**Hand-over note: chiller for small laser cutters**

I visited a firm that sells laser cutters with water-cooled glass CO2 tubes to sign shops and schools. They need a portable recirculating water chiller to ship with each machine, about 3,000 a year. Tubes fail early when the water runs warm, and their buyers now use buckets. Price decides this sale: it is a cheap product beside a cheap laser.

What it must do:
- Take 700 W out of distilled water set at 25 °C, in a dusty room of up to 35 °C, and hold the water within 3 K of the setting.
- Push 3 L/min through the tube against 4 m of head, and never put more than 1 bar on the glass.
- Stop the laser if the flow or the power fails, or if the water is too warm or too cold.
- Run on 110 V, 60 Hz, at no more than 6 A, since the laser shares the circuit.

It goes under the laser's bench: at most 330 mm wide, 650 mm long and 500 mm high, with everything that sticks out. Empty it may weigh 30 kg. People will grab it by one end, so any one grip must bear 350 N.

It must fit what they have:
- hose tails 10 mm across, for hose of 8 to 9 mm bore
- an IEC C14 mains inlet
- a three-pin GX16 alarm socket: pins 1 and 3 closed when all is well, 1 and 2 on a fault

The user fills it, reads the level, drains it and cleans out the dust without tools. It must meet IP20: no finger may reach moving blades or live mains, even with the parts removed for cleaning taken off.

The maker is a sheet-metal and refrigeration shop. Its press brake cannot fold a channel with two sides as tall as this machine, and copper joints are brazed by hand with a torch.

---

**How the heat must leave**

The pump's 60 W ends up in the water too, so the load is 760 W. A fan and radiator cannot hold 25 °C water in a 35 °C room. Thermoelectric modules could, but at half a watt moved per watt drawn they need 1,520 W, or 14 A at 110 V. That leaves a compressor circuit. I choose a bought R-134a rotary unit that cools 840 W for 300 W.

**Water as the buffer**

Cheap control means switching the compressor on and off. It must then rest 3 minutes while the pressures level. Hot-gas bypass would hold the water closer, but adds a valve and joints that 3 K does not ask for. So the water must carry the pause: 760 W × 180 s / (4,186 × 6 K) = 5.4 L at least.

The tank holds about 8.6 L at the upper mark and 6.5 L at the lower, once the coil's room is taken off. The pause then costs 3.8 K, or 5 K at the lower mark.

The evaporator stands in the tank, which saves a separate heat exchanger. It has 10.5 turns of 9.5 mm copper tube on an 80 mm radius: 5.3 m long, 0.16 m² outside. With refrigerant at 5 °C and water at 25 °C it needs 840 / (0.16 × 20) = 260 W/m²K, which I expect moving water to give. The top turn lies just under the lower mark. Three die-cut PP combs space the turns.

**One line from rear to front**

The compressor's shell is 96 mm across and the tank at least 224 mm. Side by side, with 6 mm of foam round the tank and a 12 mm filter at each side, they need 356 mm. Stacked, they need 532 mm. Both break the limits. So they stand in line: fans, condenser, compressor, tank, electrics, in a case 290 wide and 550 long.

Air enters through a filter in each side, passes the tank and the compressor, then the fins, and leaves at the rear. The filters sit beside the tank, so the air must find its way round it. I accept that for a short case and filters that are easy to reach.

**The condenser and a hot room**

It rejects 840 + 300 = 1,140 W. Seventy-two aluminium fins, 65 × 300 mm, give 2.5 m². At an assumed 30 W/m²K that takes a mean difference of 15 K. Two fans move 600 m³/h in free air. If half of that gets through, the air warms by 12 K. In a 35 °C room the gas then condenses near 35 + 6 + 15 = 56 °C, which will cost some cooling.

The hot gas enters the row next to the fans and the liquid leaves from the row that meets fresh air. A sheet hood closes the gap over the fins. Eighteen hairpins are expanded into fins and end plates, so only their open ends need the torch.

**Water round the loop**

A centrifugal 24 V pump stops at 8 m, or 0.8 bar, so a pinched hose cannot overload the glass. A diaphragm pump would need a relief valve. The pump cannot prime itself, so it sits 167 mm below the lower mark. The return ends under water inside the coil. A translucent hose behind a slot shows the level, and a capped fitting at the bottom of the rear panel drains the tank.

**A case for this brake**

Base, panels and cover are 1.21 mm steel, punched on a turret, bent and powder coated. At 3,000 a year that avoids press tools. A one-piece cover would be a U that the brake cannot fold. It is therefore two halves, spot welded to a seam strip and to two channel beams under the roof. The beams also carry the handles, and their end tabs pass the pull into the sides.

The full machine weighs 35 kg, or 343 N, so 350 N on one glass-filled nylon handle covers all of it. Spread over a 90 mm hand on a 152 mm span with free ends, that gives 9,400 N·mm. The cored grip has a section modulus near 143 mm³, so it sees about 66 MPa.

**Cleaning without tools**

Each filter door hooks behind the window's sill and is held by two sliding latches. Their tongues reach 3 mm behind the cover's edge and can travel 4.5 mm. The springs push with about 3 N at rest and 6 N at full travel.

Nine wire rings guard each fan, with about 6 mm between them. The openings at the centre are about 9 mm, but they face the fan's fixed hub. A cover over the relay board lets its leads out through notches 9 mm high. The compressor's terminal cover comes with a notch of 14 × 13 mm, where only the leads would keep a finger out. A die-cut rubber sill, 4 mm high, leaves 13 − 4 = 9 mm there too, and the live tabs lie 17 mm further in.

**Stopping the laser**

A flow switch and the controller's alarm contact, in series, hold a relay in. If either opens, or the power fails, the relay drops and closes pins 1 and 2.

**What is moulded, turned and bought**

Tank, lid, caps, handles, latches and board cover are injection moulded. Most need threads, bosses or snaps that sheet cannot give cheaply. The hose tails outside are turned from hexagonal brass bar. Compressor, fans, pump, controller, power supply and sockets are bought.

**Order of assembly**

1. Weld and coat the case parts. Fit feet and earth studs to the base.
2. Screw down condenser, compressor and pump, fit the pump's suction hose, then add the tank with coil and lid in it.
3. Braze, leak test, evacuate and charge. No wire goes in before the torch is done.
4. Add the rear panel with its fans, then the other hoses, then the front panel, wired on the bench.
5. Set the rubber sill on the compressor, lay and plug the two wire trunks, close the terminal cover, and test.
6. Lower the cover with its doors, lift out the right one to connect the earth lead, then fit screws and caps.

**Check against the brief**

- 700 W at 35 °C: to be tested. This is the target most at risk, because of the condensing temperature above. The compressor's maker must first state its cooling at 5 °C evaporating and 56 °C condensing; if that is under 760 W, the machine needs a larger condenser or compressor.
- Within 3 K: to be tested. At the lower mark the pause uses 5 K of the 6 K band.
- 3 L/min at 4 m: to be tested. A straight line from 8 m to 10 L/min gives 5.6 m before losses inside.
- At most 1 bar: met, 0.8 bar.
- Laser stop: missed at weak flow, otherwise to be tested. The flow switch trips at 1 L/min, so it misses a partly blocked tube. It must give way to one that trips closer to 3 L/min; how close depends on the flow measured, or it will stop sound machines.
- 110 V, 6 A: met at rated load, 3 + 1 + 1.2 = 5.2 A. The compressor's starting surge, and its current in a hot room: to be tested.
- Size: met, 296 × 586 × 447 mm over screw heads, hose tails, lamps and handles, where 330 × 650 × 500 mm are allowed.
- Empty mass: met, about 26 kg of the 30 kg.
- 350 N on one grip: to be tested, with the cover's welds and screws.
- Hose tails, C14 and GX16: met, with tails 10 mm across.
- IP20 at the fans, the relay board and the compressor's terminals: met, as the openings are at most about 9 mm and the test finger is 12 mm thick. At the mains switch and inlet with a door out: not met yet. The mains switch's tabs lie 34 mm past a window's edge, and the inlet's 224 mm, where an arm can still reach them over the hood; both rely on insulated terminals. Switch and inlet each need a closed boot over their tabs. The boots' sizes and the leads' way out of them must be worked out: the inlet has only 2 mm over the hood, and a screw's head stands behind it.
- Filling, reading and cleaning without tools: met. Draining: not met yet. The drain is only 29 mm above the ground and needs a shallow tray or a bench edge, and nobody should lift 35 kg to that edge. Taller feet must make room for a deeper tray; 500 − 447 = 53 mm are free. Their height, and the width that keeps them firm when the machine is pushed, must be worked out, and the whole layout must be raised with them.
- Cheap to make: not costed. Parts and labour at 3,000 a year must be added up before release, and the buyer must be asked for a target price.

The model that follows still lacks four changes: the other flow switch, the two boots and the taller feet. All of them hold up its release, as each protects a user or the laser's tube.

design.py (build123d, millimetres) builds the pieces and their assembly, and ends with product, the parts list, where each made piece names the folder of its shop programs. Its other words: bodies: what moves as one, the first standing still; joins: how the copies of a body hold; joints: a tree, each at 0 in the pose drawn; after: joints that move first; holds_by: the pair that keeps a setting, or hand, or load; lifts_off: kept on by its weight, or free to be pulled out; stops: copies that meet at the end of a range; springs: their two ends; order: each copy with the way it comes from, and how far; show: about six seconds of the product at work; comes_out: pulls right out; yearly: how many are made in a year; spec: the ratings, loads, sizes and flows of such a product; harnesses: wires and cables with their ends, holds and runs, cut to length; fills: oil, gas, sand, potting or vacuum in a vessel, not drawn. Part 1 of 3:

FILE: design.py
"""Portable recirculating water chiller: 840 W of cooling, 9 litres, 110 V. The rear panel faces -y."""
from math import acos, cos, degrees, radians, sin, sqrt, tan

from build123d import *


# Case
WIDTH, LENGTH, TOP = 290, 550, 401
T = 1.21  # all sheet steel; the inside radius of bends is the same
FLANGE, COLLAR, OVERHANG = 20, 1.2, 1
COATS = 0.2  # room for the powder on two faces
FOOT_H, FOOT_SEAT = 12, 3.4
BOTTOM, DECK, INNER = FOOT_H - T, FOOT_H + T, WIDTH / 2 - T - COATS
FEET = [(x, y) for x in (-125, 125) for y in (40, LENGTH - 40)]
SCREW_IN, SCREW_ZS = 11, (29, 196, 363)  # cover screws in the panels
SILL_YS, SILL_Z = (152, LENGTH - 152), 21  # cover screws in the base
PANEL_XS = (-115, 0, 115)  # screws from below, so that the panels come off with fans and electrics
SEAM_X, STRIP_W = WIDTH / 2 - 17, 26  # the cover's U is too deep for the brake: its halves meet here, spot welded to a strip and the beams
HANDLE_YS, HANDLE_PITCH = (52, LENGTH - 52), 172
HANDLE_L, HANDLE_W, HANDLE_H, HANDLE_KNEE, HANDLE_LIP, HANDLE_TOP, HANDLE_GAP = 194, 27, 46, 18, 15, 166, 152
GRIP_T, HANDLE_WALL, HANDLE_SEAT = 8.5, 3.5, 4
BEAM_W, BEAM_H = 40, 20
RIB_L, RIB_W, RIB_R, RIB_H, RIB_OFF = 252, 10, 3, 4.8, 21  # the flat of a rib in the base, and its distance from the compressor's bolts

# Filter doors
DOOR_Y, DOOR_W, DOOR_SILL, DOOR_TOP, DOOR_GAP, HEAD_GAP, DOOR_LIP = 373, 232, 51, 364, 0.6, 1, 9
VENT, VENT_PITCH, VENT_COUNT, VENT_Z = (22.5, 7), (29.5, 17.6), (7, 14), 187
STOP_W, STOP_L, STOP_LAP = 18, 260, 6
FILTER_W, FILTER_H, FILTER_T, FILTER_R = 220, 250, 12, 5
RAIL_L, RAIL_FOOT, RAIL_LIP, RAIL_GAP, BAR_W, BAR_X = 128, 17, 9, 9, 12, 58
LATCH_X, LATCH_Z, BEZEL, LATCH_WINDOW, FINGER_R = 86, 335, (42, 26, 2.5), (24, 19), 20
SLIDER_W, LATCH_WALL, LATCH_DEPTH, LATCH_END, LATCH_STROKE, LATCH_CATCH, SHUTTER_LAP = 18.4, 1.5, 10, 18.4, 4.5, 3, 1.5
LATCH_CUT, LATCH_SLIT, LATCH_BARB, LATCH_HOOK, LATCH_BACK = (40.2, 21.8), (23, 0.8), 8, 14, -LATCH_DEPTH - 2
TONGUE, TONGUE_Z, BARB_Z, RAMP = DOOR_W / 2 + DOOR_GAP + LATCH_CATCH - LATCH_X, -T - COATS - 0.4, -T - COATS - 0.1, 4
SPRING_D, SPRING_WIRE, SPRING_FREE, SPRING_Z, SPRING_SEAT = 5.5, 0.5, 16.5, -6, 0.6
CUP_BACK = LATCH_STROKE - LATCH_WINDOW[0] / 2
SPRING_FITTED = LATCH_END + SPRING_SEAT + CUP_BACK

# Rear and front panel
PORT_Z, INLET_X, OUTLET_X, ALARM_X, MAINS_X = 352, -105, -45, 4, 93
MAINS_CUT, MAINS_PITCH = (27.5, 32), 40  # IEC 60320 C14 with fuse drawer
DRAIN_X, DRAIN_Z = -122, 29
GAUGE_X, GAUGE_Z, GAUGE_SLOT, GAUGE_PITCH = -112, 244, (89, 8), (26, 98)
LEVEL_ZS, LEVEL_TICK = (210, 265), (6, 0.8)
FAN_ZS, FAN_PCD, FAN_BORE, FAN_DEPTH, FAN_HUB, FAN_ANGLES = (103, 255), 162, 144, 51, 72, (0, 180, 56, -56)
RING_WIRE, RING_PITCH, RING_OUTER, RINGS = 1.6, 7.5, 73, 9
STAY_WIRE, STAY_Z, STAY_BEND, STAY_CORNER, EYE_R = 2, 7.5, 2.5, 7, 3.2
CONTROL_X, CONTROL_Z, CONTROL_CUT = -58, 337, (71, 29)  # x as seen from the front
LAMP_XS, LAMP_Z = (CONTROL_X - 30, CONTROL_X + 30), 294
SWITCH_X, SWITCH_Z, SWITCH_CUT = 94, 342, (28.5, 22)

# Water fittings
TAIL_D, TAIL_BORE, TAIL_L, TOOTH, TOOTH_PITCH = 10, 7, 20, 0.4, 5  # barb for 9 mm hose
HEX, HEX_T, SHOULDER = 19.05, 4, 3
BULKHEAD, BULKHEAD_L, ROOT, RELIEF = 14, 8, 0.7, 1.1  # thread M14 x 1
BULKHEAD_PLAY, DRAIN_KEY = 0.4, 16.6  # an oval neck keeps the drain from turning with its cap
NOSE_L, DRAIN_CAP_D, DRAIN_CAP_H, CAP_WALL, WASHER_T, SQUEEZE, SEAL_GRIP = 10, 18, 12, 2.5, 2, 0.3, 0.5
DRAIN_PITCH, FILL_PITCH, CAP_OFF = 1.5, 3, 6 * 360  # six turns free either cap
HOSE_D, HOSE_BORE, HOSE_BEND = 14, 9, 22
SADDLE_W, SADDLE_BOSS, SADDLE_WALL, SADDLE_Z = 9, 9, 2.5, HOSE_D / 2 - 0.3

# Tank
TANK_Y, TANK_R, TANK_WALL, TANK_DRAFT, TANK_SKIRT, RIM_Z, RIM_R = 375, 109, 3, 0.6, 13, 300, 128
LITRES = 9
TANK_H, LID_TOP = RIM_Z - DECK, RIM_Z + TANK_WALL
MOUTH_R = TANK_R + (TANK_H - TANK_SKIRT - TANK_WALL) * tan(radians(TANK_DRAFT))
LID_PCR, LID_SCREWS, LID_SKIRT, TANK_PCR, BOSS_D, PILOT = 122.5, 10, 8, 90, 8.5, 3.3
SEAL_BORE, SEAL_CORD, SEAL_GROOVE = 224, 3, (4, 2.4)
PUMP_X, PUMP_Y, PUMP_Z, LOW_X, LOW_Z = -55, 220, 43, -85, 34
OUTLETS = [(PUMP_X, 272, PUMP_Z), (LOW_X, 292, LOW_Z)]  # faces of the bosses that the tank's barbs are spin welded to
OUTLET_D, OUTLET_BORE, OUTLET_L, WELD_FLANGE = 14, 9, 30, 2
RETURN_AT, BREATHER_AT, PROBE_AT = (-35, 410), (-88, 372), (50, 340)
SPIGOT_ROOT, DIP_L, DIP_BORE, DIP_WALL, PROBE_L = 6, 115, 12, 1.2, 250  # the return ends under the lowest level, the probe near the pump's intake
GROMMET_HOLE, FILL_HOLE = 14, 40
JACKET_T, JACKET_Z, JACKET_H = 6, 55, 225
FILL_Y, FILL_D, FILL_FLATS, FILL_BAND, FILL_H, NECK_D, NECK_THREAD = 332, 44, 41, (45, 6), 22, 36, 18
FILL_Z = TOP + 2
NECK_TOP = FILL_Z + FILL_H - CAP_WALL - WASHER_T + SQUEEZE

# Refrigerant circuit: 1/4, 5/16 and 3/8 inch copper tube, each a brazing fit in the next
SMALL, MEDIUM, LARGE, TUBE_WALL, SOCKET = 6.35, 7.938, 9.525, 0.7, 6
TUBE_PITCH, ROWS, TUBES, FIN_T, FIN_PITCH, FINS = 25, 3, 12, 0.15, 2.5, 72
ROW_PITCH = TUBE_PITCH * sin(radians(60))
EXPANDED = 8.05  # the holes of fins and end plates, and the hairpins once they are expanded in them
FIN_Y, FIN_Z, FRAME_X, FRAME_YS, FRAME_TOP, FRAME_LIP = 58, 19, 89, (4, 124), 333, 18
FRAME_SCREW_YS, FRAME_SCREW_IN = (50, 106), 10
HAIRPIN_XS, RETURN_LEG, ELBOW_X, ELBOW_LEG = (-95, 101), 14, 131, 32
COMPRESSOR_AT, MOUNT_PCR, MOUNT_H = (60, 209), 65, 21
DISCHARGE_AT, CHARGE_AT, SUCTION_AT = [(COMPRESSOR_AT[0] + x, COMPRESSOR_AT[1] + y, z) for x, y, z in ((-15, -18, 265), (-15, 18, 265), (-70, 0, 222))]  # stubs' mouths
DRIER_L, BUSH_H, BUSH_BORE, LINE_Z, CHARGE_L, PINCH_L = 62, 3, 2.6, 387, 70, 12
DISCHARGE_LOOP = [(26, 146), (-22, 146)], (330, 90, 368)  # vibration loop: its two legs, and the heights at which it turns
SUCTION_LOOP = [(-46, 174), (-46, 224)], (262, 140, LINE_Z)
COIL_R, COIL_PITCH, COIL_TURNS, COIL_TOP, COIL_BEND, COIL_LEAD, RISER_TOP = 80, 15, 10.5, 204, 40, 15, 365  # all of it under the lowest level
COMB_ANGLES, COMB_T, COMB_IN, COMB_THROAT, COMB_PLAY = (30, 150, 270), 2, 74, 8.9, 0.5  # clockwise, as the coil runs
CAPILLARY_D, CAPILLARY_BORE, LOOP_R, LOOP_PITCH, LOOP_TURNS, LOOP_AT = 2.5, 1.2, 20, 2.8, 5, (219, 140)
SLEEVE_D, SLEEVE_BORE, SLEEVE_ZS = 20, 9, (LID_TOP + 2.5, RISER_TOP + 4)  # foam on the risers, from grommet to joint

# Electrics, on a plate behind the front panel
PLATE_W, PLATE_YS, PLATE_Z, PLATE_RISE, PLATE_FOOT = 220, (-126, 105), 170, 12, 14
SUPPLY_X, SUPPLY_PITCH = -62, 160
BOARD_X, BOARD, BOARD_HOLES, STANDOFF = 28, (110, 90, 1.6), (100, 80), 8
PLUGS = {"supply": (-36, -37), "mains": (-18, -37), "fans": (0, -37), "compressor": (32, -37),  # J1 to J11, so ordered that no leads cross
         "24 V": (-37, 37), "pump": (-23, 37), "alarm": (-9, 37), "flow": (3, 37), "red": (13, 37), "green": (23, 37), "controller": (35, 37)}
BOX_ROOM, BOX_WALL, LEAD_NOTCH, EARS = (117, 140, 34), 2, (92, 9), [(-52, -81), (52, 81)]  # the board's cover: room for the leads to bend, and notches too low for a finger
BUZZER_AT, CAPACITOR_AT = (-24, 12), (108, 480)

# Wiring
EARTH_ATS, BEAM_EARTH_X = [(130, 26), (108, 144), (130, 54)], 112  # studs for the inlet alone, for the compressor, and for fans and cover
TOOTHED_T, LUG_T, TAB, TAB_REACH = 0.9, 0.8, (0.8, 6.3, 9), 8  # toothed washer, ring terminal and push-on tab
CLIP_T, CLIP_REACH, ROOM_PROBE = 1.2, 14, (5, 20)
PUSH_HOLE, PUSH_HEAD = 4.8, (8, 10)  # push-in tie mounts, which keep the bundles off the steel
TIE_REACH, TIE_MOUNT_W, TIE_MOUNT_H = 11, 12, 4.5
TIE_BOSSES, TIE_BOSS_L = [(-55, 20), (14, 64)], 12  # blind bosses under the tank's lid, for two tie mounts
PLATE_TIES = {"plug": (98, -35, 0), "loads": (76, -116, 90), "feed": (-20, -116, 90), "side": (-98, -55, 0), "top": (-98, 90, 0),
              "link": (14, 90, 0), "controls": (55, 90, 0)}  # place and turn of each push mount
ARM_W, ARM_YS, ARM_RELIEF = 14, (121, 170), 13  # the hood reaches forward to hold the mains trunk over the compressor
ARM_X = FRAME_X + FRAME_LIP - ARM_W / 2
HOOD_TIES = {"inlet": (84, 108, 0), "arm": (ARM_X, ARM_YS[1] - ARM_W / 2, 0), "signals": (-66, 108, 0), "alarm": (-26, 88, 90)}
EDGE_STRIP, EDGE_WALL = (4.5, 50), 1  # where the fans' branch crosses the hood's edge
SIDE_TIES = {f"{side} {k}": (48, z + up, 0) for k, z in enumerate(FAN_ZS, 1) for side, up in (("under", -30), ("over", 46))}
LEAD_HOLE, LEAD_BORE, LEAD_Y, LEAD_DROP = 20, 15, 26, 62  # a grommet below each fan's axis, which its plug passes
FAN_BARREL, FAN_LEAD_Z, FAN_LEAD_ANGLE, FAN_BUSH = 149, 12, 45, (8, 8)  # the leads leave by a strut and a bush
EARTH_BOSS, EARTH_TAP, FAN_EARTH_AT, COMPRESSOR_EARTH_AT = (9, 11), 6, (74, 35, 28), (54, -12, 80)  # on fan and compressor
SHELL_TOP, TERMINAL_X, TERMINAL_PITCH, TERMINAL_STUD_Y, TERMINAL_STUD_L = 245, 13, 9, -12, 28  # the compressor's terminals
TERMINAL_COVER, TERMINAL_NOTCH, TERMINAL_SILL = (40, 23, 1.5), (14, 13), (18, 7, 4)  # over the sill, the notch is too low for a finger
CONTROL_DEPTH, WAY_PITCH, CONTROL_WAYS = 60, 5, {"controls": (-16, 4), "water": (8, 2), "room": (22, 2)}  # the controller's screw terminals: middle and ways

CUT = Mode.SUBTRACT
REAR = Plane.XZ.location
FRONT = Plane((0, LENGTH, 0), (-1, 0, 0), (0, 1, 0)).location
SIDES = [Plane((s * WIDTH / 2, DOOR_Y, 0), (0, s, 0), (s, 0, 0)).location for s in (-1, 1)]
PLATE = Pos(0, LENGTH - T, PLATE_Z) * REAR
FLIP = Rot(180, 0, 0)


def grid(dx, dy, x=0, y=0):
    return [(x + i * dx / 2, y + j * dy / 2) for i in (-1, 1) for j in (-1, 1)]


def polar(r, angles, x=0, y=0):
    return [(x + r * cos(radians(a)), y + r * sin(radians(a))) for a in angles]


def facing(point, way):
    return Plane(point, z_dir=way).location


FAN_SCREWS = [p for z in FAN_ZS for p in polar(FAN_PCD / 2, FAN_ANGLES, 0, z)]
EYES = [p for k, p in enumerate(FAN_SCREWS) if k % 4 < 2]
ALARM_PINS = polar(3.8, (210, 90, 330))  # GX16-3: pins 3 (all well), 2 (alarm) and 1 (common)
GAUGE_SCREWS = grid(*GAUGE_PITCH, GAUGE_X, GAUGE_Z)
HANDLE_SCREWS = [(s * HANDLE_PITCH / 2, y) for y in HANDLE_YS for s in (-1, 1)]
FRAME_XS = (-FRAME_X - T, FRAME_X)
FRAME_SCREWS = [(x + FRAME_SCREW_IN, y) for x in FRAME_XS for y in FRAME_SCREW_YS]
PANEL_SCREWS = [(x, y) for y in (SCREW_IN, LENGTH - SCREW_IN) for x in PANEL_XS]
PUMP_SCREWS = grid(62, 24, PUMP_X, PUMP_Y - 28)
PUMP_INSERTS = [(x - PUMP_X, PUMP_Z - DECK, y - PUMP_Y) for x, y in PUMP_SCREWS]
MOUNTS = polar(MOUNT_PCR, (30, 150, 270), *COMPRESSOR_AT)
RIB_YS = sorted([y + s * RIB_OFF for _, y in MOUNTS[1:] for s in (-1, 1)] + [TANK_Y - 25, TANK_Y + 25])
TANK_BOSSES = polar(TANK_PCR, range(45, 360, 90))
LID_BOSSES = polar(LID_PCR, range(0, 360, 360 // LID_SCREWS))
RISERS = [(s * COIL_R, TANK_Y + COIL_LEAD + COIL_BEND) for s in (1, -1)]
# Condenser tubes as the refrigerant passes them: down the row next to the fans, up the middle one, down the last
PASSES = [(FIN_Y + (row + 0.5) * ROW_PITCH, FIN_Z + TUBE_PITCH * (k + 0.25 if row % 2 else TUBES - k - 0.25))
          for row in range(ROWS) for k in range(TUBES)]
FIN_SIZE, FIN_HOLES = (ROWS * ROW_PITCH, TUBES * TUBE_PITCH), [(y - FIN_Y, z - FIN_Z) for y, z in PASSES]
LEAD_HOLES = [(LEAD_Y, z - LEAD_DROP) for z in FAN_ZS]
FAN_LEAD = Rot(0, 0, FAN_LEAD_ANGLE) * facing((FAN_BARREL / 2 - 1, 0, FAN_LEAD_Z), (1, 0, 0))
FAN_EARTH, COMPRESSOR_EARTH = [facing(p, (1, 0, 0)) for p in (FAN_EARTH_AT, COMPRESSOR_EARTH_AT)]
DRIER_Y = PASSES[-1][0] + ELBOW_LEG - SOCKET


# ---- Features

def rod(d, z0, z1, at=((0, 0),), mode=Mode.ADD):
    with Locations(*[(x, y, (z0 + z1) / 2) for x, y in at]):
        Cylinder(d / 2, abs(z1 - z0), mode=mode)


def slab(w, h, z0, z1, at=((0, 0),), mode=Mode.ADD):
    with Locations(*[(x, y, (z0 + z1) / 2) for x, y in at]):
        Box(w, h, abs(z1 - z0), mode=mode)


def drafted(w, h, z0, z1, at=(0, 0), r=0, draft=1):
    """A block w x h at z0 that narrows toward z1."""
    with BuildPart() as block:
        with BuildSketch(Plane.XY.offset(z0)), Locations(at):
            RectangleRounded(w, h, r) if r else Rectangle(w, h)
        extrude(amount=z1 - z0, taper=draft)
    return block.part


def revolved(*profile):
    with BuildPart() as body:
        with BuildSketch(Plane.XZ):
            Polygon(*profile, align=None)
        revolve(axis=Axis.Z)
    return body.part


def prism(plane, length, *outline):
    with BuildPart() as body:
        with BuildSketch(plane):
            Polygon(*outline, align=None)
        extrude(amount=length / 2, both=True)
    return body.part


def folded(plane, length, *midline):
    """Bent sheet, reaching half its length to each side of the plane."""
    with BuildPart() as sheet:
        with BuildSketch(plane):
            with BuildLine():
                FilletPolyline(*midline, radius=1.5 * T)
            trace(line_width=T)
        extrude(amount=length / 2, both=True)
    return sheet.part


def collars(d, places):
    """Extruded and tapped holes; each place lies on the sheet's outer face and looks away from it."""
    with Locations(*places):
        rod(d + T, 0, -T - COLLAR)
        rod(d, 0, -T - COLLAR, mode=CUT)


def tie_holes(ties, face):
    rod(PUSH_HOLE, face - T, face, [(x, y) for x, y, _ in ties.values()], CUT)


def earth_boss(place):
    with Locations(place):
        rod(EARTH_BOSS[0], -EARTH_BOSS[1], 0)
        rod(4, -EARTH_TAP, 0, mode=CUT)


def run(*points, r):
    with BuildLine() as line:
        FilletPolyline(*points, radius=r)
    return line.wire().order_edges()


def piped(path, d, bore=0):
    with BuildPart() as pipe:
        with BuildSketch(Plane(path[0] @ 0, z_dir=path[0] % 0)):
            Circle(d / 2)
            if bore:
                Circle(bore / 2, mode=CUT)
        sweep(path=Wire(path))
    return pipe.part


def teeth(z, way=1):
    """The outline of a hose tail from its root at z to its tip."""
    r, points = TAIL_D / 2, [(TAIL_D / 2 - TOOTH, z)]
    for s in range(TOOTH_PITCH, TAIL_L, TOOTH_PITCH):
        points += [(r - TOOTH, z + way * s), (r, z + way * (s + 0.8)), (r, z + way * (s + 1.5))]
    return points + [(r - TOOTH, z + way * TAIL_L)]


def tail():
    return revolved((0, 0), *teeth(0), (0, TAIL_L))


# ---- Case

def blank_base():
    with BuildPart() as base:
        x, z = INNER - T / 2, FOOT_H + T / 2
        add(folded(Plane.XZ.offset(-LENGTH / 2), LENGTH - 2 * FLANGE - 2, (-x, FOOT_H + FLANGE), (-x, z), (x, z), (x, FOOT_H + FLANGE)))
        slab(2 * INNER - 10, LENGTH - 6, FOOT_H, DECK, [(0, LENGTH / 2)])
        collars(4, [facing((s * INNER, y, SILL_Z), (s, 0, 0)) for s in (-1, 1) for y in SILL_YS])
        collars(5, [Pos(*p, FOOT_H) * FLIP for p in FEET])
        collars(4, [Pos(*p, FOOT_H) * FLIP for p in PANEL_SCREWS])
        rod(4.5, FOOT_H, DECK, FRAME_SCREWS + PUMP_SCREWS + [(x, TANK_Y + y) for x, y in TANK_BOSSES], CUT)
        rod(6.6, FOOT_H, DECK, MOUNTS, CUT)
        rod(4, FOOT_H, DECK, EARTH_ATS, CUT)
        rod(8.5, FOOT_H, DECK, [CAPACITOR_AT], CUT)
    return base.part


def make_base():
    """Ribs, pressed downward, carry compressor and tank to the side flanges."""
    with BuildPart() as base:
        add(blank_base())
        for z, mode in ((FOOT_H, Mode.ADD), (DECK, CUT)):
            with Locations(*[(0, y) for y in RIB_YS]):
                add(drafted(RIB_L + 2 * RIB_H, RIB_W + 2 * RIB_H, z, z - RIB_H, r=RIB_R + RIB_H, draft=45), mode=mode)
    return base.part


def blank_panel():
    x, low, high = INNER - T / 2, BOTTOM + T / 2, TOP - 1.5 * T
    with BuildPart() as panel:
        add(folded(Plane.XZ.offset(-(low + high) / 2), high - low - 3 * T, (-x, -FLANGE), (-x, -T / 2), (x, -T / 2), (x, -FLANGE)))
        add(folded(Plane.YZ, 2 * x - 3 * T, (low, -FLANGE), (low, -T / 2), (high, -T / 2), (high, -FLANGE)))
        collars(4, [facing((s * INNER, z, -SCREW_IN), (s, 0, 0)) for s in (-1, 1) for z in SCREW_ZS] + [facing((0, TOP - T, -SCREW_IN), (0, 1, 0))])
        with Locations(*[facing((at, BOTTOM, -SCREW_IN), (0, 1, 0)) for at in PANEL_XS]):
            rod(4.5, 0, T, mode=CUT)
    return panel.part


def make_rear_panel():
    with BuildPart() as panel:
        add(blank_panel())
        collars(3, [Pos(MAINS_X + s * MAINS_PITCH / 2, PORT_Z) for s in (-1, 1)])
        with BuildSketch():
            with Locations(*[(0, z) for z in FAN_ZS]):
                Circle(FAN_BORE / 2)
            with Locations(*FAN_SCREWS, *GAUGE_SCREWS):
                Circle(4.5 / 2)
            with Locations((INLET_X, PORT_Z), (OUTLET_X, PORT_Z)):
                Circle((BULKHEAD + BULKHEAD_PLAY) / 2)
            with Locations((DRAIN_X, DRAIN_Z)):
                SlotOverall(DRAIN_KEY + BULKHEAD_PLAY, BULKHEAD + BULKHEAD_PLAY)
            with Locations((ALARM_X, PORT_Z)):
                Circle((16.2 + COATS) / 2)  # GX16
            with Locations((MAINS_X, PORT_Z)):
                Rectangle(*MAINS_CUT)
            with Locations((GAUGE_X, GAUGE_Z)):
                SlotOverall(*GAUGE_SLOT, rotation=90)
        extrude(amount=-T, mode=CUT)
        slab(*LEVEL_TICK, 0, -0.2, [(GAUGE_X + s * (GAUGE_SLOT[1] / 2 + 5), z) for s in (-1, 1) for z in LEVEL_ZS], CUT)
    return panel.part


def make_front_panel():
    with BuildPart() as panel:
        add(blank_panel())
        slab(*CONTROL_CUT, 0, -T, [(CONTROL_X, CONTROL_Z)], CUT)
        slab(*SWITCH_CUT, 0, -T, [(SWITCH_X, SWITCH_Z)], CUT)
        rod(10.2 + COATS, 0, -T, [(x, LAMP_Z) for x in LAMP_XS], CUT)
    return panel.part


def cover_half(side):
    x, z, ends = side * (WIDTH - T) / 2, TOP - T / 2, (SCREW_IN, LENGTH - SCREW_IN)
    with BuildPart() as cover:
        add(folded(Plane.XZ.offset(-LENGTH / 2), LENGTH + 2 * OVERHANG, (x, BOTTOM), (x, z), (SEAM_X, z)))
        with BuildSketch(Plane.YZ):
            with Locations((DOOR_Y, DOOR_SILL)):
                Rectangle(DOOR_W + 2 * DOOR_GAP, DOOR_TOP + HEAD_GAP - DOOR_SILL, align=(Align.CENTER, Align.MIN))
            with Locations(*[(y, z) for y in ends for z in SCREW_ZS], *[(y, SILL_Z) for y in SILL_YS]):
                Circle(2.5)
        extrude(amount=WIDTH, both=True, mode=CUT)
        rod(5, TOP - T, TOP, [(0, y) for y in ends], CUT)
        rod(6.6, TOP - T, TOP, HANDLE_SCREWS, CUT)
        rod(FILL_HOLE, TOP - T, TOP, [(0, FILL_Y)], CUT)
    return cover.part


def make_cover():
    return cover_half(-1)


def make_cover_side():
    return cover_half(1)


def make_seam_strip():
    with BuildPart() as strip:
        slab(STRIP_W, HANDLE_YS[1] - HANDLE_YS[0] - BEAM_W - 2, 0, -T)
    return strip.part


def make_handle_beam():
    """Under the roof, it carries a handle's pull through its end tabs into the sides."""
    x, y = WIDTH / 2 - 1.5 * T, (BEAM_W - T) / 2
    with BuildPart() as beam:
        for plane, half, along in ((Plane.YZ, y, x), (Plane.XZ, x, y)):
            add(folded(plane, 2 * along - 3 * T, (-half, -BEAM_H), (-half, -T / 2), (half, -T / 2), (half, -BEAM_H)))
        rod(6.6, -T, 0, [(s * HANDLE_PITCH / 2, 0) for s in (-1, 1)], CUT)
        rod(4, -T, 0, [(BEAM_EARTH_X, 0)], CUT)
    return beam.part


def handle_outside():
    with BuildPart() as body:
        add(drafted(HANDLE_L, HANDLE_W, 0, HANDLE_H, r=2))
        x = HANDLE_L / 2
        add(prism(Plane.XZ, HANDLE_W, (-x, 0), (x, 0), (x, HANDLE_KNEE), (HANDLE_TOP / 2, HANDLE_H), (-HANDLE_TOP / 2, HANDLE_H), (-x, HANDLE_KNEE)), mode=Mode.INTERSECT)
        fillet(body.faces().sort_by(Axis.Z)[-1].edges().filter_by(Axis.X), 2)
    return body.part


def handle_inside():
    """The room for the hand, and the channels that core the grip."""
    with BuildPart() as room:
        add(drafted(HANDLE_GAP, 2 * HANDLE_W, 0, HANDLE_H - GRIP_T))
        fillet(room.edges().filter_by(Axis.Y).group_by(Axis.Z)[-1], 4)
        for y in (-5.3, 5.3):
            add(drafted(HANDLE_GAP - 1.6, 8.2, HANDLE_H - GRIP_T - 5, HANDLE_H - HANDLE_WALL, (0, y), 1))
    return room.part


def make_handle():
    with BuildPart() as handle:
        add(handle_outside())
        add(handle_inside(), mode=CUT)
        for x in (-HANDLE_PITCH / 2, HANDLE_PITCH / 2):
            add(drafted(15, HANDLE_W - 2 * HANDLE_WALL, HANDLE_H, HANDLE_SEAT, (x, 0), 2), mode=CUT)
            add(drafted(15, HANDLE_W - 2 * HANDLE_WALL - 1, HANDLE_H, HANDLE_LIP, (1.06 * x, 0), 1), mode=CUT)  # opens the pocket down to its lip
            rod(6.6, 0, HANDLE_SEAT, [(x, 0)], CUT)
    return handle.part


# ---- Filter doors

def make_door():
    with BuildPart() as door:
        add(folded(Plane.YZ, DOOR_W, (DOOR_SILL, -T / 2), (DOOR_TOP - T / 2, -T / 2), (DOOR_TOP - T / 2, -DOOR_LIP)))
        with Locations((0, VENT_Z)), GridLocations(*VENT_PITCH, *VENT_COUNT):
            slab(*VENT, 0, -T, mode=CUT)
        slab(*LATCH_CUT, 0, -T, [(-LATCH_X, LATCH_Z), (LATCH_X, LATCH_Z)], CUT)
    return door.part


def make_door_stop():
    with BuildPart() as stop:
        slab(STOP_W, STOP_L, 0, -T)
    return stop.part


def make_filter_rail():
    """Holds an edge of the filter; the foot of the lower one hooks behind the window's sill."""
    deep = -RAIL_GAP - T / 2
    return folded(Plane.XZ, RAIL_L, (-RAIL_FOOT, -T / 2), (-T / 2, -T / 2), (-T / 2, deep), (RAIL_LIP, deep))


def make_filter_bar():
    """From rail to rail, it holds the foam against the fans' suction."""
    with BuildPart() as bar:
        slab(BAR_W, FILTER_H - 4, 0, -T)
    return bar.part


def make_filter():
    with BuildPart() as mat:
        with BuildSketch():
            RectangleRounded(FILTER_W, FILTER_H, FILTER_R)
        extrude(amount=-FILTER_T)
    return mat.part


def latch_window():
    return drafted(LATCH_WINDOW[0] + 0.06, LATCH_WINDOW[1], BEZEL[2], -LATCH_DEPTH - 0.2, draft=0.6)


def make_latch_body():
    w, back = SLIDER_W / 2, LATCH_BACK
    out, length = w + LATCH_WALL, 2 * (LATCH_END + LATCH_WALL)
    with BuildPart() as body:
        add(drafted(length, 2 * out, 0, back, draft=0.6))
        add(drafted(length, 2 * w + 0.3, back, 0, (LATCH_WALL, 0), draft=0.6), mode=CUT)
        slab(2 * SPRING_SEAT, SPRING_D + 0.6, back, SPRING_Z + SPRING_D / 2 + 0.3, [(-LATCH_END, 0)], CUT)
        slab(LATCH_SLIT[0], BEZEL[1], -LATCH_SLIT[1], 0, mode=CUT)  # frees the side walls to spring
        add(drafted(*BEZEL[:2], 0, BEZEL[2], r=1.5, draft=3))
        chamfer(body.faces().sort_by(Axis.Z)[-1].edges(), 0.6)
        for s in (-1, 1):
            add(prism(Plane.YZ, LATCH_BARB, (s * (out - 0.5), BARB_Z), (s * (out + 0.9), BARB_Z), (s * (out - 0.5), -8)))  # barb behind the door
            add(prism(Plane.YZ, LATCH_HOOK, (s * (w + 0.5), -LATCH_DEPTH - 0.2), (s * (w - 0.8), -LATCH_DEPTH - 0.2), (s * (w - 0.8), -LATCH_DEPTH - 0.7), (s * (w + 0.5), back)))  # hook behind the slider
        add(latch_window(), mode=CUT)
    return body.part


def make_latch_slider():
    length, width, under = LATCH_WINDOW[0] - LATCH_STROKE, SLIDER_W, TONGUE_Z
    at, nose, shutter = (LATCH_STROKE / 2, 0), CUP_BACK + length - 1, LATCH_STROKE + SHUTTER_LAP + 1
    with BuildPart() as slider:
        add(drafted(length, width, under, BEZEL[2] - 0.6, at, 1, 0.6))
        add(drafted(length, width, under, -LATCH_DEPTH, at, 1, 0.6))
        add(prism(Plane.XZ, 12, (nose, under), (TONGUE, under), (TONGUE, under - 0.7), (TONGUE - RAMP, under - 0.7 - RAMP), (TONGUE - 2 * RAMP, under - 3), (nose, under - 3)))  # tongue with its ramp
        slab(shutter, width - 3, -0.2, under, [(CUP_BACK + 1 - shutter / 2, 0)])  # covers the spring and bears under the bezel
        with Locations(facing((CUP_BACK + 1, 0, SPRING_Z), (-1, 0, 0))):
            add(revolved((0, 0), (2.1, 0), (1.9, 5), (0, 5)))  # peg in the spring
        with BuildSketch(Plane.XY.offset(BEZEL[2])), Locations(at):  # the finger's recess, bowed where it pulls
            RectangleRounded(length - 3, width - 3, 1)
            with Locations((FINGER_R - (length - 3.2) / 2, 0)):
                Circle(FINGER_R, mode=Mode.INTERSECT)
        extrude(amount=1.5 - LATCH_DEPTH - BEZEL[2], taper=1, mode=CUT)
    return slider.part


def make_latch_spring():
    with BuildPart() as spring:
        rod(SPRING_D, 0, SPRING_FITTED)
        rod(SPRING_D - 2 * SPRING_WIRE, 0, SPRING_FITTED, mode=CUT)
    return spring.part


# ---- Fan guards

STAY_R = RING_OUTER + (RING_WIRE + STAY_WIRE) / 2  # where the stays turn down round the outer ring
RING_ZS = [STAY_Z / 2 + STAY_WIRE / 4] + [STAY_Z - (RING_WIRE + STAY_WIRE) / 2] * (RINGS - 1)


def ring_path(k):
    return [Edge.make_circle(RING_OUTER - k * RING_PITCH)]


def make_guard_ring(k):
    with BuildPart() as ring:
        Torus(ring_path(k)[0].radius, RING_WIRE / 2)
    return ring.part


def stay_path():
    low, start = STAY_WIRE / 2, 180 - degrees(acos(EYE_R / (FAN_PCD / 2 - STAY_R)))
    eye = Edge.make_three_point_arc(*[(*p, low) for p in polar(EYE_R, (start, start - 90, start - 180), FAN_PCD / 2)])  # an open hook under a washer
    return [*run((0, STAY_R, low), (0, STAY_R, STAY_Z), (0, 3 * STAY_CORNER, STAY_Z), r=STAY_BEND),
            *run((0, 3 * STAY_CORNER, STAY_Z), (0, 0, STAY_Z), (3 * STAY_CORNER, 0, STAY_Z), r=STAY_CORNER),
            *run((3 * STAY_CORNER, 0, STAY_Z), (STAY_R, 0, STAY_Z), (STAY_R, 0, low), eye @ 0, r=STAY_BEND),
            eye, Edge.make_line(eye @ 1, eye @ 1 + (eye % 1) * STAY_WIRE)]


def make_guard_stay():
    return piped(stay_path(), STAY_WIRE)


# ---- Water side

def bulkhead_outline():
    """Behind the hexagon: thread and hose tail."""
    r = BULKHEAD / 2
    return [(r - ROOT, 0), (r - ROOT, -RELIEF), (r, -RELIEF), (r, ROOT - BULKHEAD_L), (r - ROOT, -BULKHEAD_L), *teeth(-BULKHEAD_L, -1)]


def barb_outline():
    return [(BULKHEAD / 2, HEX_T), *teeth(HEX_T + SHOULDER)]


def make_water_barb():
    with BuildPart() as fitting:
        with BuildSketch():
            RegularPolygon(HEX / 2, 6, major_radius=False)
        extrude(amount=HEX_T)
        for outline in (bulkhead_outline(), barb_outline()):
            add(revolved((0, outline[0][1]), *outline, (0, outline[-1][1])))
        Hole(TAIL_BORE / 2)
    return fitting.part


def drain_bore():
    tip, nose = -BULKHEAD_L - TAIL_L, HEX_T + NOSE_L
    return revolved((0, tip), (TAIL_BORE / 2 - 0.2, tip), (TAIL_BORE / 2 + 0.6, nose), (0, nose))


def make_drain_fitting():
    outline, draft = bulkhead_outline(), HEX * tan(radians(0.6))
    with BuildPart() as fitting:
        with BuildSketch():
            RegularPolygon(HEX / 2, 6, major_radius=False)
        extrude(amount=HEX_T)
        add(prism(Plane.YZ, 2 * HEX, (-HEX, draft), (0, 0), (HEX, draft), (HEX, HEX_T - draft), (0, HEX_T), (-HEX, HEX_T - draft)), mode=Mode.INTERSECT)
        rod(BULKHEAD, 0, HEX_T + NOSE_L)
        with BuildSketch(Plane.XY.offset(-RELIEF)):
            SlotOverall(DRAIN_KEY, BULKHEAD)
        extrude(amount=RELIEF + draft)
        add(revolved((0, 0), *outline, (0, outline[-1][1])))
        add(drain_bore(), mode=CUT)
    return fitting.part


def make_drain_cap():
    r, h = DRAIN_CAP_D / 2, DRAIN_CAP_H
    with BuildPart() as cap:
        add(revolved((0, 0), (r + 0.2, 0), (r, h), (0, h)))
        fillet(cap.edges().sort_by(Axis.Z)[-1], 2)
        rod(BULKHEAD, 0, h - CAP_WALL, mode=CUT)
    return cap.part


def make_fill_cap():
    band, h = FILL_BAND[0] / 2, FILL_BAND[1]
    with BuildPart() as cap:
        with BuildSketch():
            Circle(FILL_D / 2)
            RegularPolygon(FILL_FLATS / 2, 6, major_radius=False, mode=Mode.INTERSECT)
        extrude(amount=FILL_H, taper=0.6)
        chamfer(cap.faces().sort_by(Axis.Z)[-1].edges(), 1)
        add(revolved((0, 0), (band, 0), (band - 0.15, h - 1), (band - 1, h), (0, h)))
        rod(NECK_D, 0, FILL_H - CAP_WALL, mode=CUT)
    return cap.part


def make_cap_seal(d):
    with BuildPart() as seal:
        rod(d + SEAL_GRIP, 0, -WASHER_T)
    return seal.part


def saddle_channel():
    with BuildPart() as channel:
        with Locations(Pos(0, 0, SADDLE_Z) * Rot(90, 0, 0)):
            Cylinder(HOSE_D / 2, 2 * SADDLE_W)
        add(prism(Plane.XZ, 2 * SADDLE_W, (-HOSE_D / 2 - 0.2, 0), (HOSE_D / 2 + 0.2, 0), (HOSE_D / 2 - 0.02, HOSE_D / 2), (0.02 - HOSE_D / 2, HOSE_D / 2)))
    return channel.part


def saddle_outside():
    with BuildPart() as body:
        with Locations(Pos(0, 0, SADDLE_Z) * Rot(90, 0, 0)):
            Cylinder(HOSE_D / 2 + SADDLE_WALL, SADDLE_W)
        slab(2 * GAUGE_PITCH[0], SADDLE_W, 0, SADDLE_BOSS)
        with BuildSketch():
            SlotCenterToCenter(GAUGE_PITCH[0], SADDLE_W - 0.2)
        extrude(amount=HOSE_D + 2 * SADDLE_WALL, taper=1, mode=Mode.INTERSECT)
    return body.part


def make_gauge_saddle():
    with BuildPart() as saddle:
        add(saddle_outside())
        add(saddle_channel(), mode=CUT)
        rod(4, 0, SADDLE_BOSS, [(s * GAUGE_PITCH[0] / 2, 0) for s in (-1, 1)], CUT)
    return saddle.part


def tank_radius(z):
    """Inside, at the height z over the deck."""
    return MOUTH_R - (TANK_H - z) * tan(radians(TANK_DRAFT))


def tank_room():
    floor, step = TANK_SKIRT + TANK_WALL, TANK_H - SEAL_GROOVE[1]
    with BuildPart() as room:
        add(revolved((0, floor), (TANK_R, floor), (tank_radius(step), step), (MOUTH_R + SEAL_GROOVE[0] - 0.3, step), (MOUTH_R + SEAL_GROOVE[0] - 0.2, TANK_H), (0, TANK_H)))
        fillet(room.faces().sort_by(Axis.Z)[0].edges(), 1)
    return room.part


def make_tank():
    w, under, step = TANK_WALL, TANK_H - TANK_WALL, TANK_H - TANK_WALL - SEAL_GROOVE[1]
    with BuildPart() as tank:
        add(revolved((0, TANK_H), (RIM_R, TANK_H), (RIM_R - 0.1, under), (MOUTH_R + 7, under), (MOUTH_R + 6, step), (tank_radius(step) + w, step),
                     (tank_radius(0) + w, 0), (TANK_R + 0.8, 0), (TANK_R + 0.5, TANK_SKIRT), (0, TANK_SKIRT)))
        add(revolved((0, 0), (2, 0), (2.5, TANK_SKIRT), (0, TANK_SKIRT)))  # sprue, left as a prop under the floor
        for at, z in ((TANK_BOSSES, 0), (LID_BOSSES, under - 10)):
            with Locations(*[(x, y, z) for x, y in at]):
                add(revolved((0, 0), (BOSS_D / 2, 0), (BOSS_D / 2 + 0.25, TANK_SKIRT), (0, TANK_SKIRT)))
        rod(PILOT, 0, TANK_SKIRT, TANK_BOSSES, CUT)
        rod(PILOT, under - 10, TANK_H, LID_BOSSES, CUT)
        with Locations(*[facing((x, y - TANK_Y, z - DECK), (0, 1, 0)) for x, y, z in OUTLETS]):
            add(revolved((0, 0), (OUTLET_D / 2, 0), (OUTLET_D / 2 + 0.3, OUTLET_L), (0, OUTLET_L)))
            add(revolved((0, 0), (OUTLET_BORE / 2, 0), (OUTLET_BORE / 2 - 0.3, OUTLET_L), (0, OUTLET_L)), mode=CUT)
        add(tank_room(), mode=CUT)
    return tank.part


LID_SPIGOTS = [(x, y - TANK_Y) for x, y in (RETURN_AT, BREATHER_AT)]
DIP_TAPER = DIP_L * tan(radians(TANK_DRAFT))


def lid_room():
    """The bores of neck, spigots and dip tube."""
    neck, tip = NECK_TOP - RIM_Z, TANK_WALL + SPIGOT_ROOT + TAIL_L
    with BuildPart() as room:
        with Locations((0, FILL_Y - TANK_Y)):
            add(revolved((0, 0), (NECK_D / 2 - 1.9, 0), (NECK_D / 2 - 3, neck), (0, neck)))
        with Locations(*LID_SPIGOTS):
            add(revolved((0, 0), (TAIL_BORE / 2, 0), (TAIL_BORE / 2 - 0.3, tip), (0, tip)))
        with Locations(LID_SPIGOTS[0]):
            add(revolved((0, 0), (DIP_BORE / 2, 0), (DIP_BORE / 2 + DIP_TAPER, -DIP_L), (0, -DIP_L)))
    return room.part


def lid_pilots():
    with BuildPart() as pilots, Locations(*TIE_BOSSES):
        add(revolved((0, TANK_WALL), (PILOT / 2 + 0.06, TANK_WALL), (PILOT / 2 - 0.06, 2 - TIE_BOSS_L), (0, 2 - TIE_BOSS_L)))
    return pilots.part

def make_tank_lid():
    w, neck, r = TANK_WALL, NECK_TOP - RIM_Z, MOUTH_R - 1.2
    root, dip = w + SPIGOT_ROOT, DIP_BORE / 2 + DIP_TAPER + DIP_WALL
    with BuildPart() as lid:
        add(revolved((0, w), (RIM_R - 0.1, w), (RIM_R, 0), (r, 0), (r - 0.15, -LID_SKIRT), (r - 2, -LID_SKIRT), (r - 2.2, 0), (0, 0)))
        with Locations((0, FILL_Y - TANK_Y)):
            add(revolved((0, w), (NECK_D / 2 + 1, w), (NECK_D / 2, neck - NECK_THREAD), (NECK_D / 2, neck), (0, neck)))
        with Locations(*LID_SPIGOTS):
            add(revolved((0, w), (TAIL_D / 2 + 1, w), (TAIL_D / 2 + 0.5, root), *teeth(root), (0, root + TAIL_L)))
        with Locations(LID_SPIGOTS[0]):
            add(revolved((0, 0), (dip + DIP_TAPER, 0), (dip, -DIP_L), (0, -DIP_L)))
        with Locations(*TIE_BOSSES):
            add(revolved((0, 0), (BOSS_D / 2 + 0.25, 0), (BOSS_D / 2, -TIE_BOSS_L), (0, -TIE_BOSS_L)))
        add(lid_pilots(), mode=CUT)
        add(lid_room(), mode=CUT)
        rod(GROMMET_HOLE, 0, w, [(x, y - TANK_Y) for x, y in (*RISERS, PROBE_AT)], CUT)
        rod(4.5, 0, w, LID_BOSSES, CUT)
    return lid.part


JACKET_R = tank_radius(JACKET_Z - DECK) + TANK_WALL
JACKET_ANGLE = 359


def wrapped(r, t, h):
    """Foam round a tank or pipe, with its seam."""
    with BuildPart() as foam:
        with BuildSketch(Plane.XZ), Locations((r, 0)):
            Rectangle(t, h, align=Align.MIN)
        revolve(axis=Axis.Z, revolution_arc=JACKET_ANGLE)
    return foam.part


def make_tank_jacket():
    return wrapped(JACKET_R, JACKET_T, JACKET_H)


def make_riser_sleeve():
    return wrapped(SLEEVE_BORE / 2, (SLEEVE_D - SLEEVE_BORE) / 2, SLEEVE_ZS[1] - SLEEVE_ZS[0])


# ---- Refrigerant side

def make_fin_pack():
    with BuildPart() as pack:
        with Locations(*[(0, 0, k * FIN_PITCH) for k in range(FINS)]):
            Box(*FIN_SIZE, FIN_T, align=Align.MIN)
        rod(EXPANDED + 2 * FIN_T, 0, (FINS - 1) * FIN_PITCH + FIN_T, FIN_HOLES)
        rod(EXPANDED, 0, FINS * FIN_PITCH, FIN_HOLES, CUT)
    return pack.part


def make_end_plate():
    low, high = DECK + T / 2, FRAME_TOP - T / 2
    with BuildPart() as plate:
        add(folded(Plane.YZ.offset(sum(FRAME_YS) / 2), FRAME_YS[1] - FRAME_YS[0], (low, FRAME_LIP), (low, T / 2), (high, T / 2), (high, FRAME_LIP)))
        collars(4, [facing((y, z, FRAME_SCREW_IN), (0, s, 0)) for y in FRAME_SCREW_YS for z, s in ((DECK, -1), (FRAME_TOP, 1))])
        rod(EXPANDED, 0, T, PASSES, CUT)
        rod(LEAD_HOLE, 0, T, LEAD_HOLES, CUT)
        tie_holes(SIDE_TIES, T)
    return plate.part


def make_condenser_hood():
    y, z, arm = FRAME_YS[1] + 1.5 * T, FRAME_TOP + T / 2, [(ARM_X, sum(ARM_YS) / 2)]
    with BuildPart() as hood:
        add(folded(Plane.YZ.offset((FRAME_LIP - T) / 2), 2 * FRAME_X + FRAME_LIP + T, (FRAME_YS[0], z), (y, z), (y, FIN_Z + TUBES * TUBE_PITCH)))
        slab(ARM_W + 2 * ARM_RELIEF, ARM_YS[1] - ARM_YS[0], FIN_Z, FRAME_TOP + T, arm, CUT)
        slab(ARM_W, ARM_YS[1] - ARM_YS[0], FRAME_TOP, FRAME_TOP + T, arm)
        tie_holes(HOOD_TIES, FRAME_TOP + T)
        rod(4.5, FRAME_TOP, FRAME_TOP + T, FRAME_SCREWS, CUT)
    return hood.part


def u_path(leg):
    """A U between the origin and one tube pitch along x, with its bow toward +z."""
    r = TUBE_PITCH / 2
    return [Edge.make_line((0, 0, 0), (0, 0, leg)), Edge.make_three_point_arc((0, 0, leg), (r, 0, leg + r), (2 * r, 0, leg)), Edge.make_line((2 * r, 0, leg), (2 * r, 0, 0))]


def coil(start, centre, axis, pitch, turns):
    """A helix from start round the axis through centre, advancing along it."""
    plane = Plane(centre, Vector(start) - centre, axis)
    return plane * Edge.make_helix(pitch, pitch * turns, (Vector(start) - centre).length)


def evaporator_path(trim=0):
    (inlet, outlet), start, low = RISERS, (COIL_R, TANK_Y, COIL_TOP), COIL_TOP - COIL_PITCH * COIL_TURNS
    return [*run((*inlet, RISER_TOP), (*inlet, COIL_TOP), start, r=COIL_BEND),
            coil(start, Vector(0, TANK_Y, COIL_TOP), (0, 0, -1), COIL_PITCH, COIL_TURNS),
            *run((-COIL_R, TANK_Y, low), (*outlet, low), (*outlet, RISER_TOP + trim), r=COIL_BEND)]


def capillary_path():
    (y, z), x, low = LOOP_AT, ELBOW_X - LOOP_PITCH * LOOP_TURNS, PASSES[-1][1]
    return [*run((ELBOW_X, DRIER_Y + DRIER_L - 8, low), (ELBOW_X, y, low), (ELBOW_X, y, z), r=8),
            coil((ELBOW_X, y, z), Vector(ELBOW_X, y + LOOP_R, z), (-1, 0, 0), LOOP_PITCH, LOOP_TURNS),
            *run((x, y, z), (x, y, LINE_Z), (*RISERS[0], LINE_Z), (*RISERS[0], RISER_TOP - 2 * SOCKET), r=8)]


def looped(a, legs, heights, b):
    """Up from a, down the first leg, up the second and down to b: the compressor can rock on its mounts."""
    stations = [a[:2], *legs, b[:2]]
    return run(a, *[(*p, z) for k, z in enumerate(heights) for p in stations[k:k + 2]], b, r=2 * MEDIUM)


def below(p, depth=SOCKET):
    return (p[0], p[1], p[2] - depth)


# Copper tubes: path and diameter
LINES = {
    "hairpin": (lambda: u_path(HAIRPIN_XS[1] - HAIRPIN_XS[0]), MEDIUM),
    "return_bend": (lambda: u_path(RETURN_LEG), SMALL),
    "condenser_elbow": (lambda: run((HAIRPIN_XS[1] - SOCKET, 0, 0), (ELBOW_X, 0, 0), (ELBOW_X, 0, ELBOW_LEG), r=TUBE_PITCH / 2), SMALL),
    "discharge_line": (lambda: looped(below(DISCHARGE_AT), *DISCHARGE_LOOP, below((ELBOW_X, PASSES[0][0], PASSES[0][1] + ELBOW_LEG))), MEDIUM),
    "suction_line": (lambda: looped(below(SUCTION_AT), *SUCTION_LOOP, (*RISERS[1], RISER_TOP - SOCKET)), MEDIUM),
}


def make_line(name):
    path, d = LINES[name]
    return piped(path(), d, d - 2 * TUBE_WALL)


def make_hairpin():
    """Laced with play; a mandrel then expands its legs into fins and end plates."""
    legs, length = [(0, 0), (TUBE_PITCH, 0)], HAIRPIN_XS[1] - FRAME_XS[0] + 2
    with BuildPart() as tube:
        add(make_line("hairpin"))
        rod(EXPANDED, 0, length, legs)
        rod(sqrt(EXPANDED ** 2 - MEDIUM ** 2 + (MEDIUM - 2 * TUBE_WALL) ** 2), 0, length, legs, CUT)
    return tube.part


def make_evaporator():
    with BuildPart() as tube:
        add(piped(evaporator_path(trim=2), LARGE, LARGE - 2 * TUBE_WALL))
        rod(2 * LARGE, RISER_TOP, RISER_TOP + 5, RISERS[1:], CUT)
    return tube.part


def make_coil_comb(k):
    """Snapped on every turn, it stands on the tank's floor, under the lid and just clear of the wall; x is the radius, y the height."""
    floor, knee, top = DECK + TANK_SKIRT + TANK_WALL, COIL_TOP + COIL_PITCH, RIM_Z - COMB_PLAY
    low, high = [tank_radius(z - DECK) - COMB_PLAY for z in (floor, knee)]
    with BuildPart() as comb:
        with BuildSketch():
            Polygon((COMB_IN, floor), (low - 2, floor), (low, floor + 2), (high, knee), (COMB_IN + 20, top), (COMB_IN, top), align=None)
            with Locations(*[(COIL_R, COIL_TOP - COIL_PITCH * a / 360) for a in range(COMB_ANGLES[k], round(360 * COIL_TURNS), 360)]):
                Circle(LARGE / 2 + 0.1, mode=CUT)
                Rectangle(LARGE, COMB_THROAT, align=(Align.MAX, Align.CENTER), mode=CUT)
        extrude(amount=COMB_T / 2, both=True)
    return comb.part


def make_capillary():
    return piped(capillary_path(), CAPILLARY_D, CAPILLARY_BORE)


def make_capillary_bush():
    r, bore = LARGE / 2, BUSH_BORE / 2
    return revolved((bore, -SOCKET), (MEDIUM / 2 - 0.4, -SOCKET), (MEDIUM / 2, 0.4 - SOCKET), (MEDIUM / 2, 0), (r, 0), (r, BUSH_H), (bore, BUSH_H))


def make_charging_tube():
    """Pinched shut after charging."""
    flat = CHARGE_L - PINCH_L
    neck, wide = flat - 1.2 * SMALL, radians(90) * (SMALL - TUBE_WALL) + TUBE_WALL
    with BuildPart() as tube:
        with BuildSketch(Plane.XY.offset(neck)):
            Circle(SMALL / 2)
        with BuildSketch(Plane.XY.offset(flat)) as pinch:
            SlotOverall(wide, 2 * TUBE_WALL, rotation=90)
        loft()
        extrude(pinch.sketch, PINCH_L)
        rod(SMALL, 0, neck)
        add(revolved((0, 0), (SMALL / 2 - TUBE_WALL, 0), (SMALL / 2 - TUBE_WALL, neck), (0, flat)), mode=CUT)
    return tube.part


# ---- Electrics

def make_electrics_plate():
    x, foot, high = (PLATE_W - T) / 2, PLATE_W / 2 + PLATE_FOOT, PLATE_RISE - T / 2
    with BuildPart() as plate:
        add(folded(Plane.XZ.offset(-sum(PLATE_YS) / 2), PLATE_YS[1] - PLATE_YS[0], (-foot, T / 2), (-x, T / 2), (-x, high), (x, high), (x, T / 2), (foot, T / 2)))
        collars(4, [Pos(SUPPLY_X, s * SUPPLY_PITCH / 2, PLATE_RISE) for s in (-1, 1)] + [Pos(BOARD_X + x, y, PLATE_RISE) for x, y in EARS])
        rod(4.2, 0, PLATE_RISE, grid(*BOARD_HOLES, BOARD_X), CUT)
        tie_holes(PLATE_TIES, PLATE_RISE)
    return plate.part


def make_relay_board():
    with BuildPart() as board:
        slab(*BOARD[:2], 0, BOARD[2])
        rod(3.2, 0, BOARD[2], grid(*BOARD_HOLES), CUT)
    return board.part


def board_cover_outside():
    w, h, depth = BOX_ROOM
    with BuildPart() as body:
        add(drafted(w + 2 * BOX_WALL, h + 2 * BOX_WALL, 0, depth + BOX_WALL, r=4 + BOX_WALL, draft=3))
        fillet(body.faces().sort_by(Axis.Z)[-1].edges(), 1 + BOX_WALL)
        for at in EARS:
            add(drafted(11, 24, 0, BOX_WALL, at, 1))
    return body.part


def board_cover_inside():
    w, h, depth = BOX_ROOM
    with BuildPart() as room:
        add(drafted(w, h, 0, depth, r=4, draft=3))
        fillet(room.faces().sort_by(Axis.Z)[-1].edges(), 1)
        add(drafted(LEAD_NOTCH[0], h + 4 * BOX_WALL, 0, LEAD_NOTCH[1], draft=3))
    return room.part


def make_board_cover():
    """Screwed over the board, it keeps a hand that reaches in at a filter door from the mains terminals."""
    with BuildPart() as cover:
        add(board_cover_outside())
        add(board_cover_inside(), mode=CUT)
        rod(4.5, 0, BOX_WALL, EARS, CUT)
        rod(4, BOX_ROOM[2], BOX_ROOM[2] + BOX_WALL, [BUZZER_AT, *polar(7, range(0, 360, 60), *BUZZER_AT)], CUT)  # sound holes
    return cover.part


# ---- Bought units

def make_fan_frame():
    with BuildPart() as frame:
        rod(172, 0, 6)
        rod(172, FAN_DEPTH - 6, FAN_DEPTH)
        slab(172, 150, 0, FAN_DEPTH, mode=Mode.INTERSECT)
        rod(FAN_BARREL, 0, FAN_DEPTH)
        earth_boss(FAN_EARTH)
        add(FAN_LEAD * make_ring(0, *FAN_BUSH), mode=CUT)
        rod(FAN_BORE, 0, FAN_DEPTH, mode=CUT)
        rod(FAN_HUB + 2, 1, 7)
        with PolarLocations((FAN_BORE + FAN_HUB) / 4, 4, 45):
            slab((FAN_BORE - FAN_HUB) / 2 + 2, 6, 1, 6)
        rod(4, 0, 6, polar(FAN_PCD / 2, FAN_ANGLES), CUT)
    return frame.part


def make_fan_rotor():
    with BuildPart() as blade:
        for r, lean, chord in ((FAN_HUB / 2 - 6, 50, 36), (FAN_BORE / 2, 32, 66)):
            with BuildSketch(Plane((r, 0, 29), (0, cos(radians(lean)), sin(radians(lean))), (1, 0, 0))):
                Rectangle(chord, 1.6)
        loft()
        rod(FAN_BORE - 4, 0, FAN_DEPTH, mode=Mode.INTERSECT)
    with BuildPart() as rotor:
        rod(FAN_HUB, 7.4, FAN_DEPTH - 1)
        with PolarLocations(0, 5):
            add(blade.part)
    return rotor.part


def make_compressor():
    at = lambda p: [(p[0] - COMPRESSOR_AT[0], p[1] - COMPRESSOR_AT[1])]
    feet, (can,), plate = polar(MOUNT_PCR, (30, 150, 270)), at(SUCTION_AT), DECK + 14
    with BuildPart() as unit:
        rod(96, plate + 3, SHELL_TOP)
        fillet(unit.edges().sort_by(Axis.Z)[-1], 16)
        with BuildSketch(Plane.XY.offset(plate)):
            with Locations(*feet):
                Circle(12)
            make_hull()
            with Locations(*feet):
                Circle(7, mode=CUT)
        extrude(amount=3)
        rod(4, SHELL_TOP, SHELL_TOP + TERMINAL_STUD_L, [(TERMINAL_X, TERMINAL_STUD_Y)])  # holds the terminals' cover
        earth_boss(COMPRESSOR_EARTH)
        with Locations(can):
            add(revolved((0, 75), (6, 75), (18, 87), (18, 190), (6, 202), (0, 202)))  # accumulator
        add(piped(run((*can, 76), (*can, 55), (-40, 0, 55), r=14), 12))
        slab(12, 20, 140, 155, [(-50, 0)])
        for stub, d in ((DISCHARGE_AT, MEDIUM), (SUCTION_AT, MEDIUM), (CHARGE_AT, SMALL)):
            rod(d + 2, stub[2] - 25, stub[2], at(stub))
            rod(d + 0.08, stub[2] - SOCKET, stub[2], at(stub), CUT)
            rod(d - 2 * TUBE_WALL, stub[2] - 18, stub[2], at(stub), CUT)
    return unit.part


def make_compressor_terminals():
    """Tabs for common (through the overload protector), run and start, on their glass seal."""
    with BuildPart() as terminals:
        slab(3 * TERMINAL_PITCH, TERMINAL_PITCH, 0, 3)
        slab(*TAB[:2], 3, 3 + TAB[2], [(k * TERMINAL_PITCH, 0) for k in (-1, 0, 1)])
    return terminals.part
